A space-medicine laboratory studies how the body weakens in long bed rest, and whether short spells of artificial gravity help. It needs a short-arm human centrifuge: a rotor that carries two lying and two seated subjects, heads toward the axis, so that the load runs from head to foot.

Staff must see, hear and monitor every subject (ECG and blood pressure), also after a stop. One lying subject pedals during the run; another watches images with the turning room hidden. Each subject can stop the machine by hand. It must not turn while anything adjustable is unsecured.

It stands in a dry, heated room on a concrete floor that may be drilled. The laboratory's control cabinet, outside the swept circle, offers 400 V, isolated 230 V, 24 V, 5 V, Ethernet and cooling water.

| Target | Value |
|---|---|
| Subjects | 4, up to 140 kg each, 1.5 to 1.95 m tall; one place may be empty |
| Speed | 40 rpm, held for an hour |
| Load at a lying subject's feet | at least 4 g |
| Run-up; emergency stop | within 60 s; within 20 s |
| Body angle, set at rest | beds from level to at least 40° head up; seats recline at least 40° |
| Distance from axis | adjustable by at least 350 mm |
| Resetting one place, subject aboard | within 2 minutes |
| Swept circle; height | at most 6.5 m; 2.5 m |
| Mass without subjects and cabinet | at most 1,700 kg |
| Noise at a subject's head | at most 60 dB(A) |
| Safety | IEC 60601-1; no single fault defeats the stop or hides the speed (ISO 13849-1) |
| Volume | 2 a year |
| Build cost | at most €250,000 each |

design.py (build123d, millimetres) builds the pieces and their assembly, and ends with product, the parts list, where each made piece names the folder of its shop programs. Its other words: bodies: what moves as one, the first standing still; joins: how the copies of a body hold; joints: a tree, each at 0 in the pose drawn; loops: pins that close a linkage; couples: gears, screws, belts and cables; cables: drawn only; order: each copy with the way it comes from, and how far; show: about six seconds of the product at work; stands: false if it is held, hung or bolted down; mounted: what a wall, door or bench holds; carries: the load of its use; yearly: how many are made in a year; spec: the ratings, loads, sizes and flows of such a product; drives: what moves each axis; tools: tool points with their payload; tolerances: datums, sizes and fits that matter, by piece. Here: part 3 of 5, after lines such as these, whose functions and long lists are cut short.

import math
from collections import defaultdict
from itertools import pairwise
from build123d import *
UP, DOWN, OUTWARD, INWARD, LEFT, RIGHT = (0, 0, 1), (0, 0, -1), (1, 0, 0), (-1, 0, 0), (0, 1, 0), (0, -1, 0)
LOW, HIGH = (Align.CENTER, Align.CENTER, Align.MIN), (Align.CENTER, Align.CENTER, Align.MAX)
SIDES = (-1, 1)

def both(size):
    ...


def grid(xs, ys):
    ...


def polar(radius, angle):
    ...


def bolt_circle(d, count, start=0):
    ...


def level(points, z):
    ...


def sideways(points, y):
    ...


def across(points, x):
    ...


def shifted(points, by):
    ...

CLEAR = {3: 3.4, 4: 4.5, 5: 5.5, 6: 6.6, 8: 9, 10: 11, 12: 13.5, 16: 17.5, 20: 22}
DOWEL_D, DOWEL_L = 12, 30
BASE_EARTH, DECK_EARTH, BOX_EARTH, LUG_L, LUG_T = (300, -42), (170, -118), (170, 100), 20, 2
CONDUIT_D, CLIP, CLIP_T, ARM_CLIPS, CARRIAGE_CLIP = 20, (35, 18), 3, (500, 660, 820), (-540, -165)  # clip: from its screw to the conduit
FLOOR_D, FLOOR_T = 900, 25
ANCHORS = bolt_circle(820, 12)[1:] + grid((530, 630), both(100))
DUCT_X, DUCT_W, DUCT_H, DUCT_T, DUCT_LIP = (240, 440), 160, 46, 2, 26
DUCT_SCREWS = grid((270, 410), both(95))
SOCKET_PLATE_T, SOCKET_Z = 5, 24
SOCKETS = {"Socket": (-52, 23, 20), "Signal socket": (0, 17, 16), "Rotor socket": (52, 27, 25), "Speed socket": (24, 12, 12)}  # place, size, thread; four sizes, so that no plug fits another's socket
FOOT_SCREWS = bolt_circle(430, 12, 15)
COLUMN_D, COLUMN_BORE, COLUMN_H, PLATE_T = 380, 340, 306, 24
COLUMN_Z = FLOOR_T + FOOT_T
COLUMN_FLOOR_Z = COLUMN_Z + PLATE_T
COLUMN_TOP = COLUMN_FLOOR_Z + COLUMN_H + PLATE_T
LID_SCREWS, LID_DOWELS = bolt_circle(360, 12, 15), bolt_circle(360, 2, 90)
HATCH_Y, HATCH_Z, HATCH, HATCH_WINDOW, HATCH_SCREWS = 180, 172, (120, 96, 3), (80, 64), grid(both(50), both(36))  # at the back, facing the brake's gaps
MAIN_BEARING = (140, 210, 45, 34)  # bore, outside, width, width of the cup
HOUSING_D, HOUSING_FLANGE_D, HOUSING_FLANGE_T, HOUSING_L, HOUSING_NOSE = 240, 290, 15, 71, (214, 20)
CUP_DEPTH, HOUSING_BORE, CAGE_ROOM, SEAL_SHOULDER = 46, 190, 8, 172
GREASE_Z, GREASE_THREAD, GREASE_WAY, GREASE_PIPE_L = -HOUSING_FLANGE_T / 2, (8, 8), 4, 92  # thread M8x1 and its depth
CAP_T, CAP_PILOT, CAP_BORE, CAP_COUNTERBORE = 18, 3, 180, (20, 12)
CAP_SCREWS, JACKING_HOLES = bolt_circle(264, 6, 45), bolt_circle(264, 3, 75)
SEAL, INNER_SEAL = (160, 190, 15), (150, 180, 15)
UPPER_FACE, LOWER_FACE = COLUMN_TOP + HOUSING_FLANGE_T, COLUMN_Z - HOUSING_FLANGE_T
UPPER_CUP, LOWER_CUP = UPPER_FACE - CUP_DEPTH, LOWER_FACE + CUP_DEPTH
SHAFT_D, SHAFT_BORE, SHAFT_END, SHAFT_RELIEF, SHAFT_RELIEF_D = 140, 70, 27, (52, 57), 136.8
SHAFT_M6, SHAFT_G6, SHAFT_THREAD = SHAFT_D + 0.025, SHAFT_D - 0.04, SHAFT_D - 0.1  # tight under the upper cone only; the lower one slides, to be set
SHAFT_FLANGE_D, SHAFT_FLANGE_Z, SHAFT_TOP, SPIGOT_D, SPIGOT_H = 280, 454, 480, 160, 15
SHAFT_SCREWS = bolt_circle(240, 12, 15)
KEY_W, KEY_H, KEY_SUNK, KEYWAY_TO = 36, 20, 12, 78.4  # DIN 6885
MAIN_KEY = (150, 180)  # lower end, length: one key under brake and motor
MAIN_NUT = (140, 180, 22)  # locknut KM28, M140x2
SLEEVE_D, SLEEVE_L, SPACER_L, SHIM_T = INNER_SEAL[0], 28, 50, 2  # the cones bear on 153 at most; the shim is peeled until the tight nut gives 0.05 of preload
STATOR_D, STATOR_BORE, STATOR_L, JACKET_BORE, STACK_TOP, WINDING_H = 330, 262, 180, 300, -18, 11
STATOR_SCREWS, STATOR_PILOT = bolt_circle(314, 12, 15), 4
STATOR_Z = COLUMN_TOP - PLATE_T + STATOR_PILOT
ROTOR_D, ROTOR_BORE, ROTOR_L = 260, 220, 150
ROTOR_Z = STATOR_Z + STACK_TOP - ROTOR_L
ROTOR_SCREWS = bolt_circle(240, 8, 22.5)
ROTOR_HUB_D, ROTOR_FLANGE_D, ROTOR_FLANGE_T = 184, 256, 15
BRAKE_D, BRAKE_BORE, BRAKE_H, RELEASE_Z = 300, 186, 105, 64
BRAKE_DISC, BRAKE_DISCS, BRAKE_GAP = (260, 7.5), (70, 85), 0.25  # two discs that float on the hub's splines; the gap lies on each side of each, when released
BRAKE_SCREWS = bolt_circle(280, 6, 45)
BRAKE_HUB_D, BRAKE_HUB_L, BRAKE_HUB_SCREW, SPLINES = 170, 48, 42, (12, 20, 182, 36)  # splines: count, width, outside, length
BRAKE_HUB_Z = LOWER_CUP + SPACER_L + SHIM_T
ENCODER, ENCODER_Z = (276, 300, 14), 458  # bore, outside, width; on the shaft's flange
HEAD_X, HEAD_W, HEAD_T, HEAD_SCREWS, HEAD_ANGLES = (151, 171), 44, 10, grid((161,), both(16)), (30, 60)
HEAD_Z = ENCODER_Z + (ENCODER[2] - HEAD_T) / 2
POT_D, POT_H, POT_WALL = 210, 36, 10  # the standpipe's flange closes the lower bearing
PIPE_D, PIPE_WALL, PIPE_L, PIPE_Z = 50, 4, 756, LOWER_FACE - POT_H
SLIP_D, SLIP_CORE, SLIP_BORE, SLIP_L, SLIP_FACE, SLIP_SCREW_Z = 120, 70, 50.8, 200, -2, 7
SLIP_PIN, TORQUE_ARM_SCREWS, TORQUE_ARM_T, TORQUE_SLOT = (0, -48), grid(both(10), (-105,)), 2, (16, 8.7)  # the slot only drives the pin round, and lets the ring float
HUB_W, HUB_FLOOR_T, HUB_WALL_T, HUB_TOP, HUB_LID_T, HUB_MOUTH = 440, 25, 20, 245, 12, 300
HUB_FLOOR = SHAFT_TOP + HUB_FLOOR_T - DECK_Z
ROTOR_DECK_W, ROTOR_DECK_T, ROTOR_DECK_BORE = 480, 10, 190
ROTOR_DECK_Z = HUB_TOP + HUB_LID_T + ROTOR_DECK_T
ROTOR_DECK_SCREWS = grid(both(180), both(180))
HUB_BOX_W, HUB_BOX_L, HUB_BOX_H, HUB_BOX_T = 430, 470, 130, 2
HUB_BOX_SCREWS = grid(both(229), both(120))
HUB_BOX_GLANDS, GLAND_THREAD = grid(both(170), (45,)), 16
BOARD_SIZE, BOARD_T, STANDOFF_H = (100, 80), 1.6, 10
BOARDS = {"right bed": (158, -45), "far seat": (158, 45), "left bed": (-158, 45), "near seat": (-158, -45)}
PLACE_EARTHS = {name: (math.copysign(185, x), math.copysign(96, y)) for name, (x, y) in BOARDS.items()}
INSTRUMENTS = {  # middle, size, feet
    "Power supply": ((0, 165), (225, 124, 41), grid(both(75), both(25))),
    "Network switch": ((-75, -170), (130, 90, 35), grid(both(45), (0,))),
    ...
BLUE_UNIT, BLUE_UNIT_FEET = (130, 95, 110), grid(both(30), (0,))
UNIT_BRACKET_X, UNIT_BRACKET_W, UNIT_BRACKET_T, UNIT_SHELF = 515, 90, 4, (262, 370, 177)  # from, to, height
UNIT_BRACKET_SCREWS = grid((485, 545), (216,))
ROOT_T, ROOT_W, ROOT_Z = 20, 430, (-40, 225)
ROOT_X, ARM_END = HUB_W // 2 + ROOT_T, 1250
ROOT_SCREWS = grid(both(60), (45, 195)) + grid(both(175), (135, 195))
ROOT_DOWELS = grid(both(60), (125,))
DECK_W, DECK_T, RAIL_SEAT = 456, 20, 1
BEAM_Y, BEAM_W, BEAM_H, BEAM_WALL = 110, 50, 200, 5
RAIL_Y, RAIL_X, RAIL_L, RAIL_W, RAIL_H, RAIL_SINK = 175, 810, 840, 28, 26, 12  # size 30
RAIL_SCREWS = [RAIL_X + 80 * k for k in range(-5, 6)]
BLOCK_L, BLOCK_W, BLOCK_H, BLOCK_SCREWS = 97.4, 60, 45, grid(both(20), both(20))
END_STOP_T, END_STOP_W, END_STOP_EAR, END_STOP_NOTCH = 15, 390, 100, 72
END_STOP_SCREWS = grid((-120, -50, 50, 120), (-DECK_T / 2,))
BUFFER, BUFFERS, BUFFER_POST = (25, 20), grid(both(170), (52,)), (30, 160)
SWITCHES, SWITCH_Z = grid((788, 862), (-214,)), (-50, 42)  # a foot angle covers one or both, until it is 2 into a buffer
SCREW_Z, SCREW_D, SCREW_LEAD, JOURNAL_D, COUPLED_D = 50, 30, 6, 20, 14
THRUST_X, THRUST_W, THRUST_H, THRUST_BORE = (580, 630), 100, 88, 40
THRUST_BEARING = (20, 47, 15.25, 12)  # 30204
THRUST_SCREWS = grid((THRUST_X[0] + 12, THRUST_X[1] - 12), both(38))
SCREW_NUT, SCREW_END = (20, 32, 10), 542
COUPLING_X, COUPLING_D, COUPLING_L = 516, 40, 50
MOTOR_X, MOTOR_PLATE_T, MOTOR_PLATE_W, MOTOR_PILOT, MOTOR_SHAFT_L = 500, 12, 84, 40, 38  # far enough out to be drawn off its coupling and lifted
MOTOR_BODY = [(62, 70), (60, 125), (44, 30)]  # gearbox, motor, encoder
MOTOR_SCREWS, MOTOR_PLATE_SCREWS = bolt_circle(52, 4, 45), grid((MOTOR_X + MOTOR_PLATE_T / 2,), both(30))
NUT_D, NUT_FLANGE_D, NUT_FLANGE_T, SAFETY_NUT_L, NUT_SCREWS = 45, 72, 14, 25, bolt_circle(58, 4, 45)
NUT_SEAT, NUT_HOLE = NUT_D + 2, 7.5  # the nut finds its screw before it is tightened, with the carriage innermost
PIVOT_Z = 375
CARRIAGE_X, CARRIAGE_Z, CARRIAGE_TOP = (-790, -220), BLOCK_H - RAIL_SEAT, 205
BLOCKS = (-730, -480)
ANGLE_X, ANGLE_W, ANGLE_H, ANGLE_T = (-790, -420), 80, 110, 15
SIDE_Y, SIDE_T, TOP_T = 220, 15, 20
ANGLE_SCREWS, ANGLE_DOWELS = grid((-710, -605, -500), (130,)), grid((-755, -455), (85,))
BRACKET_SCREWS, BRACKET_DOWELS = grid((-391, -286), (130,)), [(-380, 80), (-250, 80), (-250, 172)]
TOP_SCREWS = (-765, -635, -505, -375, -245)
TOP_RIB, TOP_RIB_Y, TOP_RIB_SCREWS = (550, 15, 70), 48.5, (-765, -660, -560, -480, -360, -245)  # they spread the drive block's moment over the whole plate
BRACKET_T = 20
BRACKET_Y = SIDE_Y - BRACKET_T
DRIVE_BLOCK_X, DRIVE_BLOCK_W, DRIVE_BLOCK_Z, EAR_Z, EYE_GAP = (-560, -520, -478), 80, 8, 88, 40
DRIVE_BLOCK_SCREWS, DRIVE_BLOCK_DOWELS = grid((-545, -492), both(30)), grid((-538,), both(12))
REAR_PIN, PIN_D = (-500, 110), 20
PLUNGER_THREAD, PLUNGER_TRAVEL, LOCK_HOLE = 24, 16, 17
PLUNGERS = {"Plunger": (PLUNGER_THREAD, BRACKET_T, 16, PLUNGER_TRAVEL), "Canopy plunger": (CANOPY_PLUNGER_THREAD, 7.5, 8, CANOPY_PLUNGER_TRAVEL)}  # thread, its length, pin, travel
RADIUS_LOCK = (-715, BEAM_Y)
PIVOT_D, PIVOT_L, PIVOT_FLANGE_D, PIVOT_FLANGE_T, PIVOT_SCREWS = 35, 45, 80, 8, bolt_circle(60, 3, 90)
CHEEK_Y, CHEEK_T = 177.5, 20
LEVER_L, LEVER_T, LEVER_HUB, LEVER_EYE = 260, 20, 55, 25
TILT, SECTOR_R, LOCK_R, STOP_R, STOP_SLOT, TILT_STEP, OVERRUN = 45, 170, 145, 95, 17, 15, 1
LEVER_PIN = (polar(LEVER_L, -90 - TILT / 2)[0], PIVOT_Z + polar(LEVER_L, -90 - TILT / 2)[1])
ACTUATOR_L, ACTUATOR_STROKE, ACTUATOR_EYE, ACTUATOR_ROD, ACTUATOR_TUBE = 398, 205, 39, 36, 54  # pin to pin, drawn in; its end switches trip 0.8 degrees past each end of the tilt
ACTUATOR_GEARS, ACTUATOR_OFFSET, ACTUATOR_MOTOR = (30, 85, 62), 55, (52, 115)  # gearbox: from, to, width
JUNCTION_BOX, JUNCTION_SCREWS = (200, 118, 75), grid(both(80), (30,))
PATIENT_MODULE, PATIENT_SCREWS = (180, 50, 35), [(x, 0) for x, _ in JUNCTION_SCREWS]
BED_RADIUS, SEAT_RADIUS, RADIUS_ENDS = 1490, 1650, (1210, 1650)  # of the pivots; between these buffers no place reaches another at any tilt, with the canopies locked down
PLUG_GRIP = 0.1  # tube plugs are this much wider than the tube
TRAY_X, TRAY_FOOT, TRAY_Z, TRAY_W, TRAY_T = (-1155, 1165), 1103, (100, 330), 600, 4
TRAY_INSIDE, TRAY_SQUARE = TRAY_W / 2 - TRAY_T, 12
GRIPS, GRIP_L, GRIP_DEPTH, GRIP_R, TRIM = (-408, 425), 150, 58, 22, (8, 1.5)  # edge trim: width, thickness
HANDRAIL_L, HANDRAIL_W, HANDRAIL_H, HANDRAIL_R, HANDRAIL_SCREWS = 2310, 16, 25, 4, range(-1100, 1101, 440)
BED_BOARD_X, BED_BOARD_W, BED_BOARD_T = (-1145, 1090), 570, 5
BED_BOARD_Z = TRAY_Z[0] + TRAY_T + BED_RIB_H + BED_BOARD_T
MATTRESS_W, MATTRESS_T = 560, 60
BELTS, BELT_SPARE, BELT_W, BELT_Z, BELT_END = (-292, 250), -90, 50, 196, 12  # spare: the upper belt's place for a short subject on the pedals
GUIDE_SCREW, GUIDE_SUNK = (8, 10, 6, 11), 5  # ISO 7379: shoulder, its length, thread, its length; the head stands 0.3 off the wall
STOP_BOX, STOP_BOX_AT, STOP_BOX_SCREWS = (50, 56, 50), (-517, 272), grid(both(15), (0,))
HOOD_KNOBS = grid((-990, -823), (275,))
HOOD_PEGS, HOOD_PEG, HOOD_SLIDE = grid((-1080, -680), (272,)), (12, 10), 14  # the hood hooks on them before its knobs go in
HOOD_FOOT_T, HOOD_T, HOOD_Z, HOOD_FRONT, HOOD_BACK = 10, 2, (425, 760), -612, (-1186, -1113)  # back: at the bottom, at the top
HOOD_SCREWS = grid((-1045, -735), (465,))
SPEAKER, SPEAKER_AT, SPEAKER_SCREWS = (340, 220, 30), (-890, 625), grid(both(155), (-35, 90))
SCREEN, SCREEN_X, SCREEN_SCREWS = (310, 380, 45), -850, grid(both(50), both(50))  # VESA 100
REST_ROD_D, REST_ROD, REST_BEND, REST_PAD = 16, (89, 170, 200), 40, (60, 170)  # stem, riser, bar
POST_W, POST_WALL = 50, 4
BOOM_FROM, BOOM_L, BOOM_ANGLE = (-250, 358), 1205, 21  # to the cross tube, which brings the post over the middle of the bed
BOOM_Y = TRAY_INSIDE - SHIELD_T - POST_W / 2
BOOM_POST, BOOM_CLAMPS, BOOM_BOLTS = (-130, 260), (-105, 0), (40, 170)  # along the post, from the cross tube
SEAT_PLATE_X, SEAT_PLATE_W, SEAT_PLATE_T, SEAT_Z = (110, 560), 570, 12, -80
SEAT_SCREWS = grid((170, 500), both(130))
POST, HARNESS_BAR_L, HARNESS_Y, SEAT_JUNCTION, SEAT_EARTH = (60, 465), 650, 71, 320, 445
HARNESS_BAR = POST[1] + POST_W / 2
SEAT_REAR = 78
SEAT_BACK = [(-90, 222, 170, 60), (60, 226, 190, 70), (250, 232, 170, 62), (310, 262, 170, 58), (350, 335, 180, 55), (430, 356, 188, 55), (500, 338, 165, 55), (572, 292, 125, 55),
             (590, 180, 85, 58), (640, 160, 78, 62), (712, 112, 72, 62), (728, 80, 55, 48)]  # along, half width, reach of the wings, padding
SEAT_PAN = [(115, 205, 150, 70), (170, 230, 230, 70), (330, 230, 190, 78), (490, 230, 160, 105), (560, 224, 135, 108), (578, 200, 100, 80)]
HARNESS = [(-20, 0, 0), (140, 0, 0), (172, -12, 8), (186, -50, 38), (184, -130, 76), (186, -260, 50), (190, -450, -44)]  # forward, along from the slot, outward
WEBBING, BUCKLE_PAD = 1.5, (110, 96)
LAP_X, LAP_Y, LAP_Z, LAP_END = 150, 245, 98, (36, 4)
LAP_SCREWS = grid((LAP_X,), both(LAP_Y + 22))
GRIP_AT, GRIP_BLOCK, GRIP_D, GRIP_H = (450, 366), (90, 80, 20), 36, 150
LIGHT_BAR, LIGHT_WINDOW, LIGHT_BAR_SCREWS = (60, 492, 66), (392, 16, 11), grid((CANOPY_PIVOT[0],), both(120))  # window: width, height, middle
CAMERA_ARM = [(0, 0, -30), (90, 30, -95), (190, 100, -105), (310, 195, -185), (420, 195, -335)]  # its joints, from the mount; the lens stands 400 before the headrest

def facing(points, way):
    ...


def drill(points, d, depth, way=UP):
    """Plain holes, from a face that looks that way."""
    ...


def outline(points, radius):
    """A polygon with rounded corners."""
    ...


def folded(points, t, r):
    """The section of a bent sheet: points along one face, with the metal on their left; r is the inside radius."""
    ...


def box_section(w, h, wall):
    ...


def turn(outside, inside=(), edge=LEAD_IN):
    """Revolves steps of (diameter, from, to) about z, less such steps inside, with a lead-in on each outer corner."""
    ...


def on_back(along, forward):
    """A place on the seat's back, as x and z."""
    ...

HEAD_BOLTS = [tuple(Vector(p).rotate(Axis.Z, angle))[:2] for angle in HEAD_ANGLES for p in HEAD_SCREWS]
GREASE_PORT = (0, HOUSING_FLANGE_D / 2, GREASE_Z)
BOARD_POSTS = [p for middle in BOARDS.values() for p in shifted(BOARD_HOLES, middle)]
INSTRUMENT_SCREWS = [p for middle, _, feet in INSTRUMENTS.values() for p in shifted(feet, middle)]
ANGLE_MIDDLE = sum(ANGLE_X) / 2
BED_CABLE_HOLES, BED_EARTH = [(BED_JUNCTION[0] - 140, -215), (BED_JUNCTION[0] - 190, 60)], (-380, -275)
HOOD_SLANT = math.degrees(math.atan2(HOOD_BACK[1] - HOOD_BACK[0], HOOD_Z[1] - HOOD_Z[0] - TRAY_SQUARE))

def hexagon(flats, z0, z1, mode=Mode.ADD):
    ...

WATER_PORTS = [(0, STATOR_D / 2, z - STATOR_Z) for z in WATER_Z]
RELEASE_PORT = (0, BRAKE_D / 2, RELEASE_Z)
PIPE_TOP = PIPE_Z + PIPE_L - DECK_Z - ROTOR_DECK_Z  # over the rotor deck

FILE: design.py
def make_standoff():
    with BuildPart() as standoff:
        hexagon(5.5, 0, STANDOFF_H)
        Cylinder(1.5, 6, align=HIGH)
        drill([(0, 0, STANDOFF_H)], 3, 7)
    return standoff.part


def rail_section(play):
    w, waist, h = RAIL_W / 2 + play, 10.25 + play, RAIL_H
    half = [(w, -play), (w, 0.45 * h), (waist, 0.58 * h), (waist, 0.68 * h), (w, 0.8 * h), (w, h + play)]
    return Plane.YZ * outline(half + [(-y, z) for y, z in half[::-1]], 0)


def make_rail():
    with BuildPart() as rail:
        extrude(rail_section(0), RAIL_L / 2, both=True)
        with Locations(*[(x - RAIL_X, 0, RAIL_H) for x in RAIL_SCREWS]):
            CounterBoreHole(CLEAR[8] / 2, 7, RAIL_SINK)
    return rail.part


def make_ball_block():
    with BuildPart() as block:
        with Locations((0, 0, 6)):
            Box(70, BLOCK_W, BLOCK_H - 6, align=LOW)
            Box(BLOCK_L, BLOCK_W - 2, BLOCK_H - 8, align=LOW)  # end caps with wipers
        extrude(rail_section(0.15), BLOCK_L / 2, both=True, mode=Mode.SUBTRACT)
        drill(level(BLOCK_SCREWS, BLOCK_H), 8, 11)
    return block.part


def make_buffer():
    with BuildPart() as buffer:
        turn([(BUFFER[0], 0, BUFFER[1]), (6, -12, 0)], edge=1)
    return buffer.part


def make_limit_switch():
    with BuildPart() as switch:
        turn([(12, *SWITCH_Z), (9, SWITCH_Z[0] - 12, 0)])
        hexagon(17, -DECK_T - 4, -DECK_T)
    return switch.part


def make_lead_screw():
    with BuildPart() as screw:
        turn([(COUPLED_D, SCREW_END, ARM_END), (JOURNAL_D, THRUST_X[0] - SCREW_NUT[2] - 2, ARM_END), (JOURNAL_D + 0.015, THRUST_X[0] + 1, ARM_END), (SCREW_D, THRUST_X[1], ARM_END - 3), (JOURNAL_D - 0.04, ARM_END, ARM_END + END_STOP_T)])
    return screw.part


def make_lead_nut():
    """With its safety nut, which two pins carry along."""
    length = DRIVE_BLOCK_X[1] - DRIVE_BLOCK_X[0]
    with BuildPart() as nut:
        turn([(NUT_D, -length, 0), (NUT_FLANGE_D, 0, NUT_FLANGE_T), (NUT_D, NUT_FLANGE_T + 3, NUT_FLANGE_T + 3 + SAFETY_NUT_L)], [(SCREW_D + 0.1, -length, length + 3)])
        with Locations(*level(bolt_circle(37, 2), NUT_FLANGE_T)):
            Cylinder(2, 3, align=LOW)
        drill(level(NUT_SCREWS, NUT_FLANGE_T), NUT_HOLE, NUT_FLANGE_T)
    return nut.part


def make_coupling():
    with BuildPart() as coupling:
        turn([(COUPLING_D, 0, 18), (COUPLING_D - 2, 0, COUPLING_L), (COUPLING_D, COUPLING_L - 18, COUPLING_L)], [(COUPLED_D, 0, COUPLING_L)])
    return coupling.part


def make_gear_motor():
    ends = [-sum(length for _, length in MOTOR_BODY[:k + 1]) for k in range(len(MOTOR_BODY))]
    with BuildPart() as motor:
        turn([(MOTOR_PILOT - 0.04, 0, 4), *[(d, end, 0) for (d, _), end in zip(MOTOR_BODY, ends)]], [(COUPLED_D + 0.1, -15, 4)])
        drill(MOTOR_SCREWS, 5, 10)
    return motor.part


def make_gear_motor_shaft():
    with BuildPart() as shaft:
        turn([(COUPLED_D, -15, MOTOR_SHAFT_L)])
    return shaft.part


def make_actuator_case():
    """Along z from the rear pin, with the motor at -x."""
    low, high, width = ACTUATOR_GEARS
    mouth = ACTUATOR_L - LEVER_HUB - 10
    with BuildPart() as case:
        with BuildSketch(Plane.XY.offset(low)), Locations((-ACTUATOR_OFFSET / 2, 0)):
            SlotCenterToCenter(ACTUATOR_OFFSET, width)
        extrude(amount=high - low)
        turn([(ACTUATOR_TUBE, high, mouth), (ACTUATOR_TUBE + 4, mouth - 14, mouth)], [(ACTUATOR_ROD + 0.1, high, mouth)])
        with Locations((-ACTUATOR_OFFSET, 0, high)):
            Cylinder(ACTUATOR_MOTOR[0] / 2, ACTUATOR_MOTOR[1], align=LOW)
        drill([(-ACTUATOR_OFFSET - width / 2, 0, (low + high) / 2)], 12, 8, INWARD)  # for the hand crank
        Box(ACTUATOR_EYE - 1, ACTUATOR_EYE, low, align=LOW)
        Cylinder((ACTUATOR_EYE - 1) / 2, ACTUATOR_EYE, rotation=(90, 0, 0))
        drill([(0, ACTUATOR_EYE / 2, 0)], PIN_D + 0.05, ACTUATOR_EYE, LEFT)
    return case.part


def make_actuator_rod():
    with BuildPart() as rod:
        turn([(ACTUATOR_ROD, ACTUATOR_GEARS[1] + 2, ACTUATOR_L)])
        with Locations((0, 0, ACTUATOR_L)):
            Cylinder(ACTUATOR_ROD / 2 + 2, ACTUATOR_EYE, rotation=(90, 0, 0))
        drill([(0, ACTUATOR_EYE / 2, ACTUATOR_L)], PIN_D + 0.05, ACTUATOR_EYE, LEFT)
    return rod.part


def make_shoulder_screw():
    with BuildPart() as screw:
        turn([(30, 0, 14), (PIN_D - 0.03, -DRIVE_BLOCK_W, 0), (16, -DRIVE_BLOCK_W - 22, 0)])
        hexagon(10, 6, 14, Mode.SUBTRACT)
    return screw.part


def make_plunger_body(thread, length, pin, travel):
    """The lead of its switch leaves along x."""
    with BuildPart() as body:
        turn([(thread, -length, 0)])
        hexagon(thread + 3, 0, thread / 2)
        with Locations((0, 0, thread / 4)):
            Box(thread + 2, 0.4 * thread, 0.4 * thread, align=(Align.MIN, Align.CENTER, Align.CENTER))
        drill([(0, 0, thread / 2)], pin + 0.06, length + thread / 2)
    return body.part


def make_plunger_pin(thread, length, pin, travel):
    head = thread / 2
    with BuildPart() as knob:
        turn([(pin, -length - travel, head), (thread, head, head + 20), (thread + pin, head + 18, head + 32)], edge=pin / 8)
    return knob.part


def make_star_knob(d, thread, stud):
    with BuildPart() as knob:
        with BuildSketch(Plane.XY.offset(0.33 * d)) as star:
            Circle(d / 2)
            with PolarLocations(0.56 * d, 7):
                Circle(0.15 * d, mode=Mode.SUBTRACT)
            fillet(star.vertices(), 0.06 * d)
        extrude(amount=0.33 * d)
        Cylinder(0.19 * d, 0.33 * d, align=LOW)
        Cylinder(thread / 2, stud, align=HIGH)
    return knob.part


def make_wing_knob():
    with BuildPart() as knob:
        with BuildSketch(Plane.XY.offset(10)):
            with Locations(*grid((0,), both(17))):
                Circle(10)
            Rectangle(11, 34)
        extrude(amount=14)
        Cylinder(8, 10, align=LOW)
        Cylinder(4, 14, align=HIGH)
    return knob.part


def make_washer(bore, outside, t):
    with BuildPart() as washer:
        Cylinder(outside / 2, t, align=LOW)
        drill([(0, 0, t)], bore, t)
    return washer.part


def make_tube_plug(w, h, wall):
    with BuildPart() as plug:
        Box(w, h, 5, align=LOW)
        chamfer(plug.edges().group_by(Axis.Z)[-1], 2)
        Box(w - 2 * wall + PLUG_GRIP, h - 2 * wall + PLUG_GRIP, 14, align=HIGH)
        Box(w - 2 * wall - 5, h - 2 * wall - 5, 14, align=HIGH, mode=Mode.SUBTRACT)
    return plug.part


def make_terminal_box(size, screws):
    length, width, height = size
    with BuildPart() as box:
        with BuildSketch():
            RectangleRounded(length, width, 10)
        extrude(amount=height)
        fillet(box.edges().group_by(Axis.Z)[-1], 4)
        drill(level(screws, height), CLEAR[4], height)
        drill(level(screws, height), 10, height - 8)
    return box.part


def make_mattress():
    with BuildPart() as mattress:
        with BuildSketch(), Locations((BED_BOARD_X[0], 0)):
            RectangleRounded(BED_BOARD_X[1] - BED_BOARD_X[0], MATTRESS_W, 30, align=(Align.MIN, Align.CENTER))
        extrude(amount=MATTRESS_T)
        fillet(mattress.edges().group_by(Axis.Z)[-1], 15)
    return mattress.part


def make_bed_belt():
    y, top = TRAY_INSIDE - BELT_END / 2, BED_BOARD_Z + MATTRESS_T - BELT_Z
    with BuildPart() as belt:
        extrude(Plane.YZ * folded([(-y, 12), (-y, top), (y, top), (y, 12)], 2, 15), BELT_W / 2, both=True)
        with Locations(*[(0, side * y, 0) for side in SIDES]):
            Box(BELT_W, BELT_END, 30)  # steel end fittings
        with Locations((0, 0, top)):
            Box(BELT_W + 12, 80, 14, align=LOW)  # buckle
        drill([(0, TRAY_INSIDE, 0)], 10, 2 * TRAY_INSIDE, LEFT)
    return belt.part


def make_edge_trim():
    """Round a hand hold, as far as the handrail; the wall lies under z = 0."""
    width, t = TRIM
    with BuildPart() as trim:
        with BuildSketch(Plane.XY.offset(t)):
            RectangleRounded(GRIP_L + 2 * width, 2 * (GRIP_DEPTH + width), GRIP_R + width)
            RectangleRounded(GRIP_L - 2 * t, 2 * (GRIP_DEPTH - t), GRIP_R - t, mode=Mode.SUBTRACT)
            with Locations((0, -HANDRAIL_H - 1)):
                Rectangle(2 * GRIP_L, GRIP_L, align=(Align.CENTER, Align.MIN), mode=Mode.SUBTRACT)
        extrude(amount=-TRAY_T - 2 * t)
        with BuildSketch():
            Rectangle(2 * GRIP_L, 2 * GRIP_L)
            RectangleRounded(GRIP_L, 2 * GRIP_DEPTH, GRIP_R, mode=Mode.SUBTRACT)
        extrude(amount=-TRAY_T, mode=Mode.SUBTRACT)
    return trim.part


def make_guide_screw():
    shoulder, length, thread, tail = GUIDE_SCREW
    with BuildPart() as screw:
        turn([(13, length, length + 5.5), (shoulder, 0, length), (thread, -tail, 0)], edge=0.3)
        hexagon(4, length + 2.2, length + 5.5, Mode.SUBTRACT)
    return screw.part


def make_stop_box():
    with BuildPart() as box:
        Box(*STOP_BOX, align=LOW)
        fillet(box.edges().filter_by(Axis.Z), 5)
        drill(STOP_BOX_SCREWS, 4, 8, DOWN)
    return box.part


def make_stop_button():
    with BuildPart() as button:
        turn([(24, 0, 30), (40, 24, 44)], edge=4)
    return button.part


def make_camera():
    with BuildPart() as camera:
        Box(30, 30, 40, align=LOW)
        fillet(camera.edges().filter_by(Axis.Z), 4)
        turn([(24, 40, 62)], [(18, 59, 62)])
        drill([(0, 0)], 6, 8, DOWN)
    return camera.part


def make_camera_arm():
    joints = [Vector(), *map(Vector, CAMERA_ARM)]
    with BuildPart() as arm:
        Cylinder(16, 12, align=HIGH)
        for a, b in pairwise(joints):
            with Locations(Plane(a, z_dir=b - a)):
                Cylinder(7, (b - a).length, align=LOW)
        with Locations(*joints[1:]):
            Sphere(15)
        with Locations(Plane(joints[-1], z_dir=RIGHT)):  # clamp screw
            Cylinder(5, 45, align=LOW)
            with Locations((0, 0, 38)):
                Cylinder(11, 16, align=LOW)
        with Locations(Plane(joints[-1], z_dir=INWARD)):
            Cylinder(10, 20, align=LOW)
            Cylinder(3, 26, align=LOW)  # M6 stud for the camera
        drill([(0, 0)], 6, 10)
    return arm.part


def make_screen():
    with BuildPart() as screen:
        Box(*SCREEN, align=HIGH)
        fillet(screen.edges().filter_by(Axis.Z), 8)
        with Locations((0, 0, -SCREEN[2])):
            Box(SCREEN[0] - 36, SCREEN[1] - 36, 4, mode=Mode.SUBTRACT)
        drill(SCREEN_SCREWS, 4, 10)
    return screen.part


def make_speaker():
    with BuildPart() as speaker:
        Box(*SPEAKER, align=LOW)
        fillet(speaker.edges().filter_by(Axis.Z), 12)
        drill([(0, 0, SPEAKER[2])], 160, 4)
        drill(SPEAKER_SCREWS, 4, 10, DOWN)
    return speaker.part


def make_rest_pad():
    with BuildPart() as pad:
        turn([(REST_PAD[0], 0, REST_PAD[1])], edge=12)
        drill([(0, 0)], REST_ROD_D, REST_PAD[1] - 15, DOWN)
    return pad.part


ERGOMETER_DRUM, ERGOMETER_W = (-30, 145), 48  # along the post, away from it
CRANK_L, CRANK_ANGLE, CRANK_AXLE, CRANK_Y = 95, 166, 16, (26, 40)
ERGOMETER_PEDALS = [polar(-side * CRANK_L, CRANK_ANGLE) for side in SIDES]


def make_ergometer():
    with BuildPart() as body:
        with BuildSketch(Plane.XZ):
            Polygon((-40, 0), (215, 0), (225, 65), (140, 130), (50, 190), (-35, 115), align=None)
            with Locations(ERGOMETER_DRUM):
                Circle(70)
        extrude(amount=ERGOMETER_W / 2, both=True)
        for x, z, length in ((130, 135, 70), (50, 185, 75), (190, 75, 65)):  # clamp levers
            with Locations((x, 0, z - 15)):
                Cylinder(7, length, align=LOW, rotation=(0, 15, 0))
        drill(sideways([ERGOMETER_DRUM], ERGOMETER_W / 2), CRANK_AXLE + 0.05, ERGOMETER_W, LEFT)
        drill(grid(BOOM_BOLTS, (0,)), 8, 18, DOWN)
    return body.part


def make_ergometer_crank():
    near, far = CRANK_Y
    with BuildPart() as crank:
        Cylinder(CRANK_AXLE / 2, 2 * far, rotation=(90, 0, 0))
        for side, pedal in zip(SIDES, ERGOMETER_PEDALS):
            with BuildSketch(Plane.XZ.offset(-side * near)):
                SlotCenterPoint(Vector(pedal) / 2, pedal, 26)
            extrude(amount=-side * (far - near))
    return crank.part


def make_ergometer_pedal():
    with BuildPart() as pedal:
        Box(60, 22, 90, align=LOW)
        fillet(pedal.edges().filter_by(Axis.Z), 8)
    return pedal.part


def padding(rows, plane, rear):
    """A padded trough lofted along the plane's normal through rows of (place, half width, reach of the wings, padding)."""
    for _ in range(2):
        rows = [rows[0], *(tuple(u + (v - u) * share for u, v in zip(a, b)) for a, b in pairwise(rows) for share in (0.25, 0.75)), rows[-1]]
    sections = []
    for place, w, reach, pad in rows[::2] + rows[-1:]:
        wing = reach - pad
        half = [(0.55 * w, 0.04 * reach), (0.9 * w, 0.36 * reach), (w, 0.78 * reach), (0.93 * w, reach), (0.82 * w, pad + 0.78 * wing), (0.68 * w, pad + 0.25 * wing), (0.38 * w, pad)]
        points = [(0, 0), *half, (0, pad), *[(-y, f) for y, f in half[::-1]]]
        sections.append(Wire([Edge.make_spline([plane.from_local_coords((y, rear + f, place)) for y, f in points], periodic=True, parameters=list(range(len(points) + 1)))]))
    return Solid.make_loft(sections)


BACK = Plane((0, 0, 0), x_dir=RIGHT, z_dir=sideways([on_back(1, 0)], 0)[0])  # z along the back, y forward
HARNESS_SLOT = HARNESS_BAR + POST_W / 2


def make_seat():
    with BuildPart() as seat:
        add(padding(SEAT_BACK, BACK, SEAT_REAR))
        add(padding(SEAT_PAN, Plane.YZ, SEAT_Z + 8))
        with Locations(*[(sum(SEAT_PLATE_X) / 2, y, SEAT_Z) for _, y in SEAT_SCREWS[:2]]):
            Box(380, 30, 50, align=LOW)  # mounting rails
        with BuildSketch(Plane(BACK.origin, x_dir=LEFT, z_dir=BACK.y_dir)), Locations(*grid(both(HARNESS_Y), (HARNESS_SLOT,))):
            SlotOverall(84, 26)
        extrude(amount=SEAT_REAR + 90, mode=Mode.SUBTRACT)
        for side in SIDES:  # slots for the lap belt
            with BuildSketch(Plane.XZ.offset(side * HARNESS_Y)), Locations((LAP_X, LAP_Z)):
                SlotOverall(76, 24)
            extrude(amount=side * LAP_Y, mode=Mode.SUBTRACT)
        drill(level(SEAT_SCREWS, SEAT_Z), 8, 18, DOWN)
    return seat.part


def make_harness():
    """The shoulder straps are sewn round the bar; the lap belt passes through the seat's sides to its steel ends."""
    end = LAP_SCREWS[1][1] + LAP_END[0] / 2
    with BuildPart() as harness:
        for side in SIDES:
            path = [BACK.from_local_coords((side * (HARNESS_Y + out), forward, HARNESS_SLOT + WEBBING / 2 + along)) for forward, along, out in HARNESS]
            ways = [BACK.y_dir, BACK.y_dir, *(Vector(b.X - a.X, 0, b.Z - a.Z) for a, b in zip(path[1:], path[3:] + path[-1:]))]
            loft([Face.make_rect(BELT_W, WEBBING, Plane(p, x_dir=RIGHT, z_dir=w)) for p, w in zip(path, ways)], ruled=True)
            extrude(BACK * Pos(side * HARNESS_Y, 0, HARNESS_BAR) * box_section(POST_W + 2 * WEBBING, POST_W + 2 * WEBBING, WEBBING), BELT_W / 2, both=True)
        with Locations(Plane((path[-1].X, 0, path[-1].Z), x_dir=RIGHT, z_dir=BACK.z_dir)):
            Box(BUCKLE_PAD[0], WEBBING + 0.1, BUCKLE_PAD[1])
        lap = folded([(-end, SEAT_Z), (-LAP_Y, SEAT_Z), (-LAP_Y, LAP_Z), (LAP_Y, LAP_Z), (LAP_Y, SEAT_Z), (end, SEAT_Z)], WEBBING, 4)
        extrude(Plane.YZ.offset(LAP_X) * lap, BELT_W / 2, both=True)
        with Locations(*level(LAP_SCREWS, SEAT_Z)):
            Box(BELT_W, *LAP_END, align=LOW)
        drill(level(LAP_SCREWS, SEAT_Z), CLEAR[10], LAP_END[1], DOWN)
    return harness.part


def make_buckle():
    with BuildPart() as buckle:
        turn([(84, 0, 12), (60, 0, 22)], edge=3)
    return buckle.part


def make_stop_grip():
    with BuildPart() as grip:
        turn([(20, -14, 0), (GRIP_D + 8, 0, 12), (GRIP_D - 4, 0, GRIP_H - 6), (GRIP_D + 4, GRIP_H - 26, GRIP_H - 6), (18, 0, GRIP_H)], edge=2)
    return grip.part

def make_light_bar():
    with BuildPart() as case:
        Box(*LIGHT_BAR, align=LOW)
        fillet(case.edges().filter_by(Axis.X).group_by(Axis.Z)[-1], 6)
        with Locations((LIGHT_BAR[0] / 2, 0, LIGHT_WINDOW[2])):
            Box(6, *LIGHT_WINDOW[:2], mode=Mode.SUBTRACT)
        drill([(0, y) for _, y in LIGHT_BAR_SCREWS], 6, 10, DOWN)
    return case.part


def make_light_bar_window():
    with BuildPart() as window, Locations((LIGHT_BAR[0] / 2 - 1.5, 0, LIGHT_WINDOW[2])):
        Box(3, *LIGHT_WINDOW[:2])
    return window.part


# Putting it together. Each step notes where its copies lie, which body carries them, and the way they come in.
PLACES, BODIES, JOINS, FASTENERS = defaultdict(list), {"base": []}, [], {}
# Cap screws are of class 12.9, button and countersunk screws 10.9 and zinc-flake coated; all are set with medium threadlocker.
SCREW_NAMES = {"ISO4762": "Cap screw", "ISO7380": "Button screw", "ISO10642": "Countersunk screw", "ISO4026": "Set screw"}
CAP, BUTTON, SUNK, SET = SCREW_NAMES
HERE, HALF_TURN, FLIPPED = Location(), Rot(0, 0, 180), Rot(0, 180, 0)


def side_plane(y):
    """A flat piece stands upright along x, from y to y plus its thickness."""
    return Plane((0, y, 0), x_dir=OUTWARD, z_dir=RIGHT).location


def end_plane(x):
    """A flat piece stands upright across x, with its top face at x."""
    return Plane.YZ.offset(x).location


def both_sides(y, t):
    return [side_plane(-y - t), side_plane(y)]


def flanks(y):
    """The ways and the y of two faces that look away from each other."""
    return ((RIGHT, -y), (LEFT, y))


def numbers(vector):
    return [round(v, 4) + 0 for v in vector]


class Bench:
    """Steps of assembly, given in one frame and for one body."""

    def __init__(self, body, frame=HERE, steps=None):
        self.body, self.frame, self.steps = body, frame, [] if steps is None else steps

    def on(self, body=None, place=HERE):
        return Bench(body or self.body, self.frame * place, self.steps)

    def aside(self, body=None, place=HERE):
        return Bench(body or self.body, self.frame * place)

    def point(self, *p):
        return numbers((self.frame * Pos(*p)).position)

    def way(self, v):
        return numbers((self.frame * Pos(v)).position - self.frame.position)

    def also(self, name, *places, body=None):
        """More copies in the step before."""
        new = [f"{name}-{len(PLACES[name]) + k + 1}" for k in range(len(places))]
        PLACES[name] += [self.frame * place for place in places]
        BODIES.setdefault(body or self.body, []).extend(new)
        self.steps[-1]["put"] += new
        return new

    def step(self, put, way, travel, path):
        entry = {"path": [self.way(move) for move in path]} if path else {"from": self.way(way), "travel": travel}
        self.steps.append({"put": put, **(entry if self.steps else {})})

    def put(self, name, *places, way=UP, travel=60, path=None, body=None, join=None, to=()):
        self.step([], way, travel, path)
        new = self.also(name, *(places or [HERE]), body=body)
        JOINS.extend([copy, other, join] for copy in new for other in to)
        return new

    def weld(self, name, *places, to, **how):
        return self.put(name, *places, join="weld", to=to, **how)

    def screw(self, standard, d, length, points, way=UP, travel=0):
        name = f"{SCREW_NAMES[standard]} M{d}x{length}"
        FASTENERS[name] = {"bought": f"{standard} M{d}x{length}", **({"finish": "zinc steel"} if standard in (BUTTON, SUNK) else {})}
        return self.put(name, *facing(points, way), way=way, travel=travel or length + 5)

    def dowel(self, points, way, to):
        return self.put("Dowel", *[place * Pos(0, 0, -DOWEL_L) for place in facing(points, way)], way=way, travel=DOWEL_L + 10, join="press", to=to)  # m6 in H7

    def mount(self, name, group, way=UP, travel=300, path=None):
        self.steps.append({"group": name, "steps": group.steps})
        self.step(["@" + name], way, travel, path)


def pair(copies, others, join):
    JOINS.extend([a, b, join] for a, b in zip(copies, others))


JOINTS, LOOPS, COUPLES, DRIVES, TOOLS, CARRIES, LOADS = [], [], [], [], [], [], []


def joint(bench, name, kind, on, moves, at, axis, **words):
    JOINTS.append({"name": name, "type": kind, "on": on, "moves": moves, "at": bench.point(*at), "axis": bench.way(axis), **words})


LUGS = {"base": Pos(*BASE_EARTH, FLOOR_T), "deck": Pos(*DECK_EARTH) * HALF_TURN,
        "box": Plane((BOX_EARTH[0], 2 * HUB_BOX_T - HUB_BOX_L / 2, BOX_EARTH[1]), x_dir=INWARD, z_dir=LEFT).location,
        "bed": Pos(*BED_EARTH, TRAY_Z[0]) * FLIPPED, "seat": Plane((SEAT_EARTH, -CHEEK_Y, 0), x_dir=UP, z_dir=RIGHT).location,
        **{name: Pos(x, y) * (HALF_TURN if x > 0 else HERE) for name, (x, y) in PLACE_EARTHS.items()}}


def earth(bench, name, length):
    lug = bench.on(place=LUGS[name])
    lug.put("Earth lug", travel=20)
    lug.screw(BUTTON, 4, length, [(0, 0, LUG_T)])


def conduit_clip(bench, place):
    clip = bench.on(place=place)
    clip.put("Conduit clip", travel=20)
    clip.screw(BUTTON, 6, 12, [(0, 0, CLIP_T)])


def main_bearing(bench, name, face, way):
    """Housing, inner seal and bearing; the frame stands on the housing's face."""
    bench = bench.on(place=face)
    seat = bench.aside()
    housing = seat.put("Bearing housing")
    seat.put("Inner seal", Pos(0, 0, -HOUSING_L), way=DOWN, travel=20, join="press", to=housing)
    bench.mount(name, seat, travel=way)
    bench.put("Main bearing cup", Pos(0, 0, -CUP_DEPTH), travel=way, join="press", to=housing)
    return bench, bench.also("Main bearing cone", Pos(0, 0, -CUP_DEPTH), body="rotor")


def close_bearing(bench, name, cap, travel):
    bench.mount(name, cap, travel=travel)
    bench.screw(CAP, 12, 40, level(CAP_SCREWS, CAP_T - CAP_COUNTERBORE[1]))


def build_spin_drive():
    drive = Bench("base")
    lid = drive.put("Column lid", Pos(0, 0, COLUMN_TOP))
    upper, cone = main_bearing(drive, "upper housing", Pos(0, 0, UPPER_FACE), 80)
    upper.put("Grease nipple", *facing([GREASE_PORT], LEFT), way=LEFT, travel=10)
    cap = upper.aside()
    cap.put("Shaft seal", Pos(0, 0, CAP_T - SEAL[2]), join="press", to=cap.put("Bearing cap"))
    close_bearing(upper, "upper cap", cap, 30)
    rotor = drive.on("rotor")
    shaft = rotor.put("Main shaft", travel=SHAFT_TOP, join="press", to=cone)
    rotor.put("Encoder ring", Pos(0, 0, ENCODER_Z), join="glue", to=shaft)  # with retaining compound
    rotor.put("Seal sleeve", Pos(0, 0, UPPER_CUP - SLEEVE_L), way=DOWN, travel=380)
    rotor.put("Main key", end_plane(SHAFT_D / 2 - KEY_SUNK) * Pos(0, MAIN_KEY[0] + MAIN_KEY[1] / 2), way=OUTWARD, travel=30)
    hub = rotor.aside(place=Pos(0, 0, ROTOR_Z))
    hub.put("Rotor hub")
    magnets = hub.put("Magnet rotor", travel=200)
    hub.screw(CAP, 8, 30, level(ROTOR_SCREWS, -ROTOR_FLANGE_T), DOWN)
    rotor.mount("motor rotor", hub, DOWN, 380)
    brake_hub = rotor.on(place=Pos(0, 0, BRAKE_HUB_Z))
    brake_hub.put("Brake hub", way=DOWN, travel=180)
    brake_hub.screw(SET, 8, 12, [(-SHAFT_G6 / 2 - 12, 0, BRAKE_HUB_SCREW)], INWARD)  # it keeps hubs and sleeve on the shaft until the locknut is on
    stator = drive.put("Stator", Pos(0, 0, STATOR_Z), way=DOWN, travel=380)  # it slides on over a foil in the air gap, into the lid's recess
    drive.also("End winding", *[Pos(0, 0, STATOR_Z + z) for z in (STACK_TOP, STACK_TOP - ROTOR_L - WINDING_H)])
    drive.screw(CAP, 8, 35, level(STATOR_SCREWS, COLUMN_TOP))
    # Drag at 40 rpm takes 320 N m of the 700 that the motor gives for good with water in its jacket
    DRIVES.append({"joint": "spin", "by": stator + magnets, "rated": 700, "peak": 1300, "speed": 240, "brake": True})
    return drive, lid


def build_column():
    column = Bench("base")
    floor = column.put("Column floor", Pos(0, 0, COLUMN_FLOOR_Z))
    brake = column.on(place=Pos(0, 0, COLUMN_FLOOR_Z))
    brake.put("Brake body")
    brake.also("Brake disc", *[Pos(0, 0, z + BRAKE_GAP) for z in BRAKE_DISCS], body="rotor")
    brake.screw(CAP, 10, 120, level(BRAKE_SCREWS, BRAKE_H))
    column.put("Column tube", travel=130)
    column.dowel(level(LID_DOWELS, COLUMN_FLOOR_Z - DOWEL_L / 2), DOWN, floor)
    column.put("Foot ring", Pos(0, 0, COLUMN_Z), way=DOWN)
    column.screw(SUNK, 10, 80, level(LID_SCREWS, FLOOR_T), DOWN)
    drive, lid = build_spin_drive()
    column.mount("spin drive", drive, travel=400)
    column.screw(CAP, 10, 40, level(LID_SCREWS, COLUMN_TOP))
    column.dowel(level(LID_DOWELS, COLUMN_TOP - PLATE_T + DOWEL_L / 2), UP, lid)
    rotor = column.on("rotor")
    rotor.put("Preload shim", Pos(0, 0, LOWER_CUP + SPACER_L), way=DOWN, travel=140)
    rotor.put("Preload spacer", Pos(0, 0, LOWER_CUP), way=DOWN, travel=140)
    lower, _ = main_bearing(column, "lower housing", Pos(0, 0, LOWER_FACE) * FLIPPED, 130)
    rotor.put("Main locknut", Pos(0, 0, LOWER_CUP - MAIN_BEARING[2] - MAIN_NUT[2]), way=DOWN, travel=50)
    pot = lower.aside()
    pot.weld("Standpipe", Pos(0, 0, POT_H - PIPE_L), to=pot.put("Standpipe flange"), way=DOWN)
    close_bearing(lower, "standpipe", pot, PIPE_L + 20)
    lower.put("Grease pipe", *facing([GREASE_PORT], LEFT), way=LEFT, travel=GREASE_PIPE_L + 15)
    column.on(place=Pos(0, 0, STATOR_Z)).put("Water coupling", *facing(WATER_PORTS, LEFT), way=LEFT, travel=45)
    column.put("Hatch cover", side_plane(HATCH_Y) * Pos(0, HATCH_Z), way=LEFT, travel=20)
    column.screw(BUTTON, 5, 10, sideways(shifted(HATCH_SCREWS, (0, HATCH_Z)), HATCH_Y + HATCH[2]), LEFT)
    brake.put("Release lever", *facing([RELEASE_PORT], LEFT), way=LEFT)
    heads = [Pos(0, 0, HEAD_Z) * Rot(0, 0, angle) for angle in HEAD_ANGLES]
    column.put("Head block", *heads, travel=80)
    column.put("Read head", *heads)
    column.screw(CAP, 4, 60, level(HEAD_BOLTS, HEAD_Z + HEAD_T))
    return column


def build_base(line):
    line.put("Floor plate", Pos(0, 0, FLOOR_T))
    line.put("Anchor", *facing(level(ANCHORS, FLOOR_T), UP))
    line.mount("column", build_column(), travel=80)
    line.screw(CAP, 16, 60, level(FOOT_SCREWS, COLUMN_Z))
    earth(line, "base", 10)
    duct = line.aside(place=Pos(0, 0, FLOOR_T))
    duct.weld("Socket plate", end_plane(DUCT_X[1]), to=duct.put("Duct cover"), way=OUTWARD)
    for name, (y, _, _) in SOCKETS.items():
        duct.put(name, *facing([(DUCT_X[1], y, SOCKET_Z)], OUTWARD), way=OUTWARD, travel=20)
    line.mount("duct", duct, travel=60)
    line.screw(BUTTON, 6, 10, level(DUCT_SCREWS, FLOOR_T + DUCT_T))
    joint(line, "spin", "hinge", "base", "rotor", (0, 0, SHAFT_TOP), UP)


def build_hub(rotor):
    hub = rotor.aside()
    floor = hub.put("Hub floor", Pos(0, 0, HUB_FLOOR))
    walls = [hub.weld("Hub wall", Rot(0, 0, angle) * end_plane(HUB_W / 2), to=floor, travel=250)[0] for angle in ARMS.values()]
    pair(walls, walls[1:] + walls[:1], "weld")
    hub.weld("Hub lid", Pos(0, 0, HUB_TOP + HUB_LID_T), to=walls)
    rotor.mount("hub", hub, travel=320)
    rotor.screw(CAP, 16, 50, level(SHAFT_SCREWS, HUB_FLOOR))


def build_electrics(rotor):
    top = rotor.on(place=Pos(0, 0, ROTOR_DECK_Z))
    deck = top.aside()
    deck.put("Rotor deck")
    for name, (middle, _, _) in INSTRUMENTS.items():
        deck.put(name, Pos(*middle) * (HALF_TURN if middle[1] < 0 else HERE))
    deck.screw(SUNK, 4, 16, level(INSTRUMENT_SCREWS, -ROTOR_DECK_T), DOWN)
    top.mount("rotor deck", deck, travel=100)
    top.screw(CAP, 8, 20, level(ROTOR_DECK_SCREWS, 0))
    top.put("Slip ring case", Pos(0, 0, SLIP_FACE), travel=250)
    top.also("Slip ring core", HERE, body="base")
    for way in (OUTWARD, INWARD):
        top.on("base").screw(SET, 5, 10, [(way[0] * SLIP_CORE / 2, 0, SLIP_SCREW_Z)], way)
    top.on("base").put("Pipe plug", Pos(0, 0, PIPE_TOP), travel=30, join="press", to=["Standpipe-1"])
    top.screw(CAP, 5, 10, level([SLIP_PIN], SLIP_FACE))
    top.put("Torque arm", Pos(0, 0, TORQUE_ARM_T))
    top.screw(CAP, 5, 10, level(TORQUE_ARM_SCREWS, TORQUE_ARM_T))
    top.put("Standoff", *facing(level(BOARD_POSTS, 0), UP), travel=20)
    top.put("Driver board", *[Pos(x, y, STANDOFF_H) * (HALF_TURN if x < 0 else HERE) for x, y in BOARDS.values()])
    top.screw(CAP, 3, 6, level(BOARD_POSTS, STANDOFF_H + BOARD_T))
    for name in ("deck", *PLACE_EARTHS):
        earth(top, name, 10)
    box = top.aside()
    hat = box.put("Hub box")
    for half in (box, box.on(place=HALF_TURN)):
        half.weld("Hub box end", side_plane(-HUB_BOX_L / 2), to=hat, way=RIGHT)
        half.put("Cable gland", *facing(sideways(HUB_BOX_GLANDS, -HUB_BOX_L / 2), RIGHT), way=RIGHT, travel=20)
    earth(box, "box", 6)
    top.mount("hub box", box, travel=220)
    top.screw(BUTTON, 5, 10, level(HUB_BOX_SCREWS, HUB_BOX_T))


ACTUATOR_LINE = Vector(LEVER_PIN) - REAR_PIN
ACTUATOR_PLACE = Pos(REAR_PIN[0], 0, REAR_PIN[1]) * Rot(0, 90 - math.degrees(math.atan2(ACTUATOR_LINE.Y, ACTUATOR_LINE.X)), 0)


def pin_eye(bench, at):
    """A shoulder screw and its nut through a fork and the actuator's eye."""
    bench.put("Shoulder screw", *facing(sideways([at], DRIVE_BLOCK_W / 2), LEFT), way=LEFT, travel=300)
    bench.put("Lock nut M16", *facing(sideways([at], -DRIVE_BLOCK_W / 2), RIGHT), way=RIGHT, travel=220)


def build_screw_drive(arm, name, radius):
    screw_body, axis = name + " screw", Pos(0, SCREW_Z)
    motor = arm.aside()
    motor.put("Motor plate", end_plane(MOTOR_X + MOTOR_PLATE_T) * axis)
    case = motor.put("Gear motor", end_plane(MOTOR_X) * axis, way=INWARD)
    output = motor.also("Gear motor shaft", end_plane(MOTOR_X) * axis, body=screw_body)
    motor.screw(CAP, 5, 20, across(shifted(MOTOR_SCREWS, (0, SCREW_Z)), MOTOR_X + MOTOR_PLATE_T), OUTWARD)
    arm.mount(name + " motor", motor, travel=250)
    arm.screw(CAP, 6, 30, level(MOTOR_PLATE_SCREWS, -DECK_T), DOWN)

    drive = arm.aside(screw_body)
    carriage = drive.on(name + " carriage", Pos(radius, 0, 0))
    screw = drive.put("Lead screw", end_plane(0) * axis)
    nut = carriage.also("Lead nut", end_plane(DRIVE_BLOCK_X[1]) * axis)
    carriage.put("Drive block", way=INWARD, travel=800)
    carriage.screw(CAP, 6, 25, across(shifted(NUT_SCREWS, (0, SCREW_Z)), DRIVE_BLOCK_X[1] + NUT_FLANGE_T), OUTWARD)
    thrust = arm.aside()
    housing = thrust.put("Thrust housing", end_plane(THRUST_X[1]) * axis)
    for way, x in ((OUTWARD, THRUST_X[1] - THRUST_BEARING[2]), (INWARD, THRUST_X[0] + THRUST_BEARING[2])):
        seat = facing([(x, 0, SCREW_Z)], way)
        thrust.put("Thrust bearing cup", *seat, way=way, travel=25, join="press", to=housing)
        pair(thrust.also("Thrust bearing cone", *seat, body=screw_body), screw, "press")
    drive.mount(name + " thrust bearing", thrust, INWARD, 100)
    drive.put("Screw locknut", end_plane(THRUST_X[0] - SCREW_NUT[2]) * axis, way=INWARD)
    drive.put("Coupling", end_plane(COUPLING_X) * axis, way=INWARD, join="clamp", to=screw + output)
    actuator = carriage.put("Actuator case", ACTUATOR_PLACE, way=OUTWARD, travel=80, body=name + " actuator")
    rod = carriage.also("Actuator rod", ACTUATOR_PLACE * Pos(0, 0, ACTUATOR_LINE.length - ACTUATOR_L), body=name + " rod")
    pin_eye(carriage, REAR_PIN)
    arm.mount(name + " screw drive", drive, path=[(30, 0, 0), (0, 0, 250)])
    arm.screw(CAP, 10, 40, level(THRUST_SCREWS, -DECK_T), DOWN)

    joint(arm, screw_body, "hinge", "rotor", screw_body, (THRUST_X[1], 0, SCREW_Z), OUTWARD)
    COUPLES.append({"follows": screw_body, "drive": name + " radius", "ratio": -360 / SCREW_LEAD, "between": screw + nut, "unit": True})
    DRIVES.append({"joint": name + " radius", "by": case + output, "rated": 4000, "peak": 4400, "speed": 10})  # 12 N m at 35%; the screw locks itself and holds 10 kN
    DRIVES.append({"joint": name + " tilt", "by": actuator + rod, "rated": 2330, "peak": 2330, "speed": 1.2})  # 10 kN on an arm of 233 or more; it holds 3000 N m


LOCK_LEADS = {}


def lock_pin(bench, name, at, way, lead, kind="Plunger"):
    place, (thread, _, _, travel) = Plane(at, x_dir=lead, z_dir=way).location, PLUNGERS[kind]
    body = bench.put(kind + " body", place, way=way, travel=45)
    pin = bench.also(kind + " pin", place, body=name)
    joint(bench, name, "slide", bench.body, name, at, way, range=[0, travel], holds_by=body + pin)
    LOCK_LEADS[name] = (bench.on(place=place), ((thread + 2, 0, thread / 4), OUTWARD))
    return pin


def build_carriage(carriage, name):
    carriage.put("Foot angle", Pos(ANGLE_MIDDLE, -SIDE_Y, CARRIAGE_Z), Pos(ANGLE_MIDDLE, SIDE_Y, CARRIAGE_Z) * HALF_TURN, travel=200)
    carriage.screw(CAP, 8, 25, level([p for at in grid(BLOCKS, both(RAIL_Y)) for p in shifted(BLOCK_SCREWS, at)], CARRIAGE_Z + ANGLE_T))
    for (way, y), plate, bracket in zip(flanks(SIDE_Y + SIDE_T), both_sides(SIDE_Y, SIDE_T), both_sides(BRACKET_Y, BRACKET_T)):
        side = carriage.put("Side plate", plate, way=way)
        carriage.put("Tilt bracket", bracket, travel=200)
        carriage.dowel(sideways(ANGLE_DOWELS + BRACKET_DOWELS, y), way, side)
        carriage.screw(CAP, 12, 30, sideways(ANGLE_SCREWS + BRACKET_SCREWS, y), way)
    top = CARRIAGE_TOP + TOP_T
    roof = carriage.aside()
    plate = roof.put("Top plate", Pos(0, 0, top))
    roof.put("Top rib", *[Pos(0, y, CARRIAGE_TOP) for y in both(TOP_RIB_Y)], way=DOWN)
    roof.screw(CAP, 8, 35, level(grid(TOP_RIB_SCREWS, both(TOP_RIB_Y)), top))
    carriage.mount(name + " top plate", roof, travel=250)
    carriage.dowel(level(DRIVE_BLOCK_DOWELS, CARRIAGE_TOP + DOWEL_L / 2), UP, plate)
    carriage.screw(CAP, 8, 35, level(grid(TOP_SCREWS, both(SIDE_Y + SIDE_T / 2)), top))
    carriage.screw(CAP, 10, 40, level(DRIVE_BLOCK_SCREWS, top))
    conduit_clip(carriage, Pos(*CARRIAGE_CLIP, top) * HALF_TURN)
    lock_pin(carriage, name + " radius lock", (*RADIUS_LOCK, top), UP, OUTWARD)


def build_arm(rotor, name, radius):
    arm = rotor.aside(place=Rot(0, 0, ARMS[name]))
    deck = arm.put("Arm deck")
    root = arm.weld("Root plate", end_plane(ROOT_X), to=deck, way=INWARD)
    arm.weld("Arm rib", *[Pos(ROOT_X, y, -DECK_T) for y in both(RAIL_Y)], to=deck + root, way=DOWN)
    arm.weld("Arm beam", *[Pos(0, y, 0) for y in both(BEAM_Y)], to=deck + root, travel=240)
    arm.put("Rail", *[Pos(RAIL_X, y, -RAIL_SEAT) for y in both(RAIL_Y)], travel=240)
    arm.screw(CAP, 8, 30, level(grid(RAIL_SCREWS, both(RAIL_Y)), RAIL_H - RAIL_SINK - RAIL_SEAT))
    carriage = arm.on(name + " carriage", Pos(radius, 0, 0))
    carriage.put("Ball block", *[Pos(x, y, -RAIL_SEAT) for x, y in grid(BLOCKS, both(RAIL_Y))], way=OUTWARD, travel=560)
    arm.put("Buffer post", *facing(across(BUFFERS, ROOT_X), OUTWARD), way=OUTWARD, travel=20)
    arm.screw(SUNK, 8, 35, across(BUFFERS, ROOT_X - ROOT_T), INWARD)
    arm.put("Buffer", *facing(across(BUFFERS, ROOT_X + BUFFER_POST[1]), OUTWARD), way=OUTWARD, travel=20)
    arm.put("Limit switch", *[Pos(x, y, 0) for x, y in SWITCHES], way=DOWN, travel=90)
    for x in ARM_CLIPS:
        conduit_clip(arm, side_plane(-DECK_W / 2) * Pos(x, -DECK_T / 2))
    build_screw_drive(arm, name, radius)
    stop = arm.aside()
    stop.put("End bush", *facing([(ARM_END, 0, SCREW_Z)], INWARD), way=INWARD, travel=20, join="press", to=stop.put("End stop", end_plane(ARM_END + END_STOP_T)))
    stop.put("Buffer", *facing(across(BUFFERS, ARM_END), INWARD), way=INWARD, travel=20)
    arm.mount(name + " end stop", stop, OUTWARD, 380)
    arm.screw(CAP, 10, 35, across(END_STOP_SCREWS, ARM_END + END_STOP_T), OUTWARD)
    build_carriage(carriage, name)
    if name == "left bed":
        unit = arm.aside()
        shelf = (UNIT_BRACKET_X, sum(UNIT_SHELF[:2]) / 2)
        unit.put("Unit bracket")
        unit.put("Sensor interface", Pos(*shelf, UNIT_SHELF[2]))
        unit.screw(CAP, 4, 10, level(shifted(BLUE_UNIT_FEET, shelf), UNIT_SHELF[2] - UNIT_BRACKET_T), DOWN)
        arm.mount("sensor interface", unit, LEFT, 60)
        arm.screw(CAP, 6, 16, level(UNIT_BRACKET_SCREWS, -DECK_T - UNIT_BRACKET_T), DOWN)
    fitted = rotor.on(place=Rot(0, 0, ARMS[name]))
    fitted.mount(name + " arm", arm, OUTWARD, 130)
    fitted.dowel(across(ROOT_DOWELS, ROOT_X - 5), OUTWARD, root)
    fitted.screw(CAP, 16, 40, across(ROOT_SCREWS, ROOT_X), OUTWARD)
    joint(fitted, name + " radius", "slide", "rotor", name + " carriage", (radius + BLOCKS[1], 0, CARRIAGE_Z), OUTWARD, range=[end - radius for end in RADIUS_ENDS], after={name + " radius lock": PLUNGER_TRAVEL})


def build_cradle(pivot, cheek, turned):
    """Torque tube, levers and the two plates with the pivot bushes."""
    tube = pivot.put("Torque tube", side_plane(0))
    cheeks = []
    for (way, _), lever in zip(flanks(0), both_sides(EYE_GAP / 2, LEVER_T)):
        pivot.weld("Lever", Rot(0, TILT / 2, 0) * lever, to=tube, way=way, travel=170)
    for (way, _), place in zip(flanks(0), both_sides(CHEEK_Y, CHEEK_T)):
        cheeks += pivot.weld(cheek, turned * place, to=tube, way=way)
    return cheeks


def press_bushes(pivot, cheeks):
    for (way, y), cheek in zip(flanks(CHEEK_Y + CHEEK_T), cheeks):
        pivot.put("Pivot bush", *facing([(0, y, 0)], way), way=way, travel=30, join="press", to=[cheek])


def hang_nacelle(carriage, name, nacelle):
    carriage.mount(name, nacelle, travel=500)
    for (way, y), place in zip(flanks(SIDE_Y), (HERE, HALF_TURN)):
        carriage.put("Pivot pin", place * side_plane(-SIDE_Y) * Pos(0, PIVOT_Z), way=way)
        carriage.screw(CAP, 6, 25, sideways(shifted(PIVOT_SCREWS, (0, PIVOT_Z)), y + way[1] * PIVOT_FLANGE_T), way)
        carriage.screw(CAP, 16, 40, [(0, y, PIVOT_Z - STOP_R)], way)
    pin_eye(carriage.on(name), LEVER_PIN)  # the M16 screws in the arc slots only act if the actuator comes adrift
    lock_pin(carriage, name + " tilt lock", (0, SIDE_Y, PIVOT_Z - LOCK_R), LEFT, INWARD)
    joint(carriage, name + " tilt", "hinge", carriage.body, name, (0, 0, PIVOT_Z), LEFT, range=[-TILT, 0], after={name + " tilt lock": PLUNGER_TRAVEL})
    joint(carriage, name + " actuator", "hinge", carriage.body, name + " actuator", ACTUATOR_PLACE.position, LEFT)
    drawn_in = ACTUATOR_L - ACTUATOR_LINE.length
    joint(carriage.on(place=ACTUATOR_PLACE), name + " rod", "slide", name + " actuator", name + " rod", (0, 0, ACTUATOR_L / 2), UP, range=numbers((drawn_in, drawn_in + ACTUATOR_STROKE)))
    LOOPS.append({"between": [name + " rod", name], "at": carriage.point(LEVER_PIN[0], 0, LEVER_PIN[1]), "axis": carriage.way(LEFT)})


def junction_box(bench, place):
    """On a face that looks to -y."""
    box = bench.on(place=place)
    box.put("Junction box")
    box.screw(CAP, 4, 16, level(JUNCTION_SCREWS, 8), travel=JUNCTION_BOX[2] + 15)


def patient_module(bench, place):
    module = bench.on(place=place)
    module.put("Patient module")
    module.screw(CAP, 4, 16, level(PATIENT_SCREWS, 8), travel=PATIENT_MODULE[2] + 15)


def clamp_in_slot(bench, way, y, knob, guide):
    """A star knob and a guide screw, through a slot in the bed's side."""
    bench.screw(BUTTON, 8, 12, sideways([guide], y), way)
    return bench.put("Clamp knob", *facing(sideways([knob], y), way), way=way, travel=20)


def build_hood(bed):
    hood = bed.aside()
    shell = hood.put("Hood")
    roof = HOOD_Z[1] - HOOD_T
    back = HOOD_BACK[1] + (TRAY_SQUARE - HOOD_T) * math.tan(math.radians(HOOD_SLANT))
    hood.weld("Hood back", Pos(back, 0, roof) * Rot(0, HOOD_SLANT, 0) * end_plane(HOOD_T), to=shell, way=INWARD, travel=100)
    hood.put("Screen", Pos(SCREEN_X, 0, roof), way=DOWN, travel=350)
    hood.screw(BUTTON, 4, 10, level(shifted(SCREEN_SCREWS, (SCREEN_X, 0)), HOOD_Z[1]))
    for (way, y), turned in zip(flanks(TRAY_INSIDE + HOOD_T), (HALF_TURN, HERE)):
        hood.put("Speaker", Pos(SPEAKER_AT[0], 0, SPEAKER_AT[1]) * turned * side_plane(TRAY_INSIDE), way=OUTWARD, travel=400)
        hood.screw(BUTTON, 4, 10, sideways(shifted(SPEAKER_SCREWS, SPEAKER_AT), y), way)
    hood.put("Hood foot", *both_sides(TRAY_INSIDE - HOOD_FOOT_T, HOOD_FOOT_T), way=DOWN)
    for way, y in flanks(TRAY_INSIDE + HOOD_T):
        hood.screw(BUTTON, 6, 10, sideways(HOOD_SCREWS, y), way)
    hood.put("Hood cloth", way=OUTWARD, join="glue", to=shell)  # hook-and-loop tape, so that it lifts off
    bed.mount("hood", hood, path=[(-HOOD_SLIDE, 0, 0), (0, 0, 100)])
    for (way, y), turned in zip(flanks(TRAY_W / 2), (HERE, HALF_TURN)):
        bed.put("Wing knob", *[Pos(x, y, z) * turned * side_plane(0) for x, z in HOOD_KNOBS], way=way, travel=20)


BOOM = Pos(BOOM_FROM[0], BOOM_Y, BOOM_FROM[1]) * Rot(0, -BOOM_ANGLE, 0)
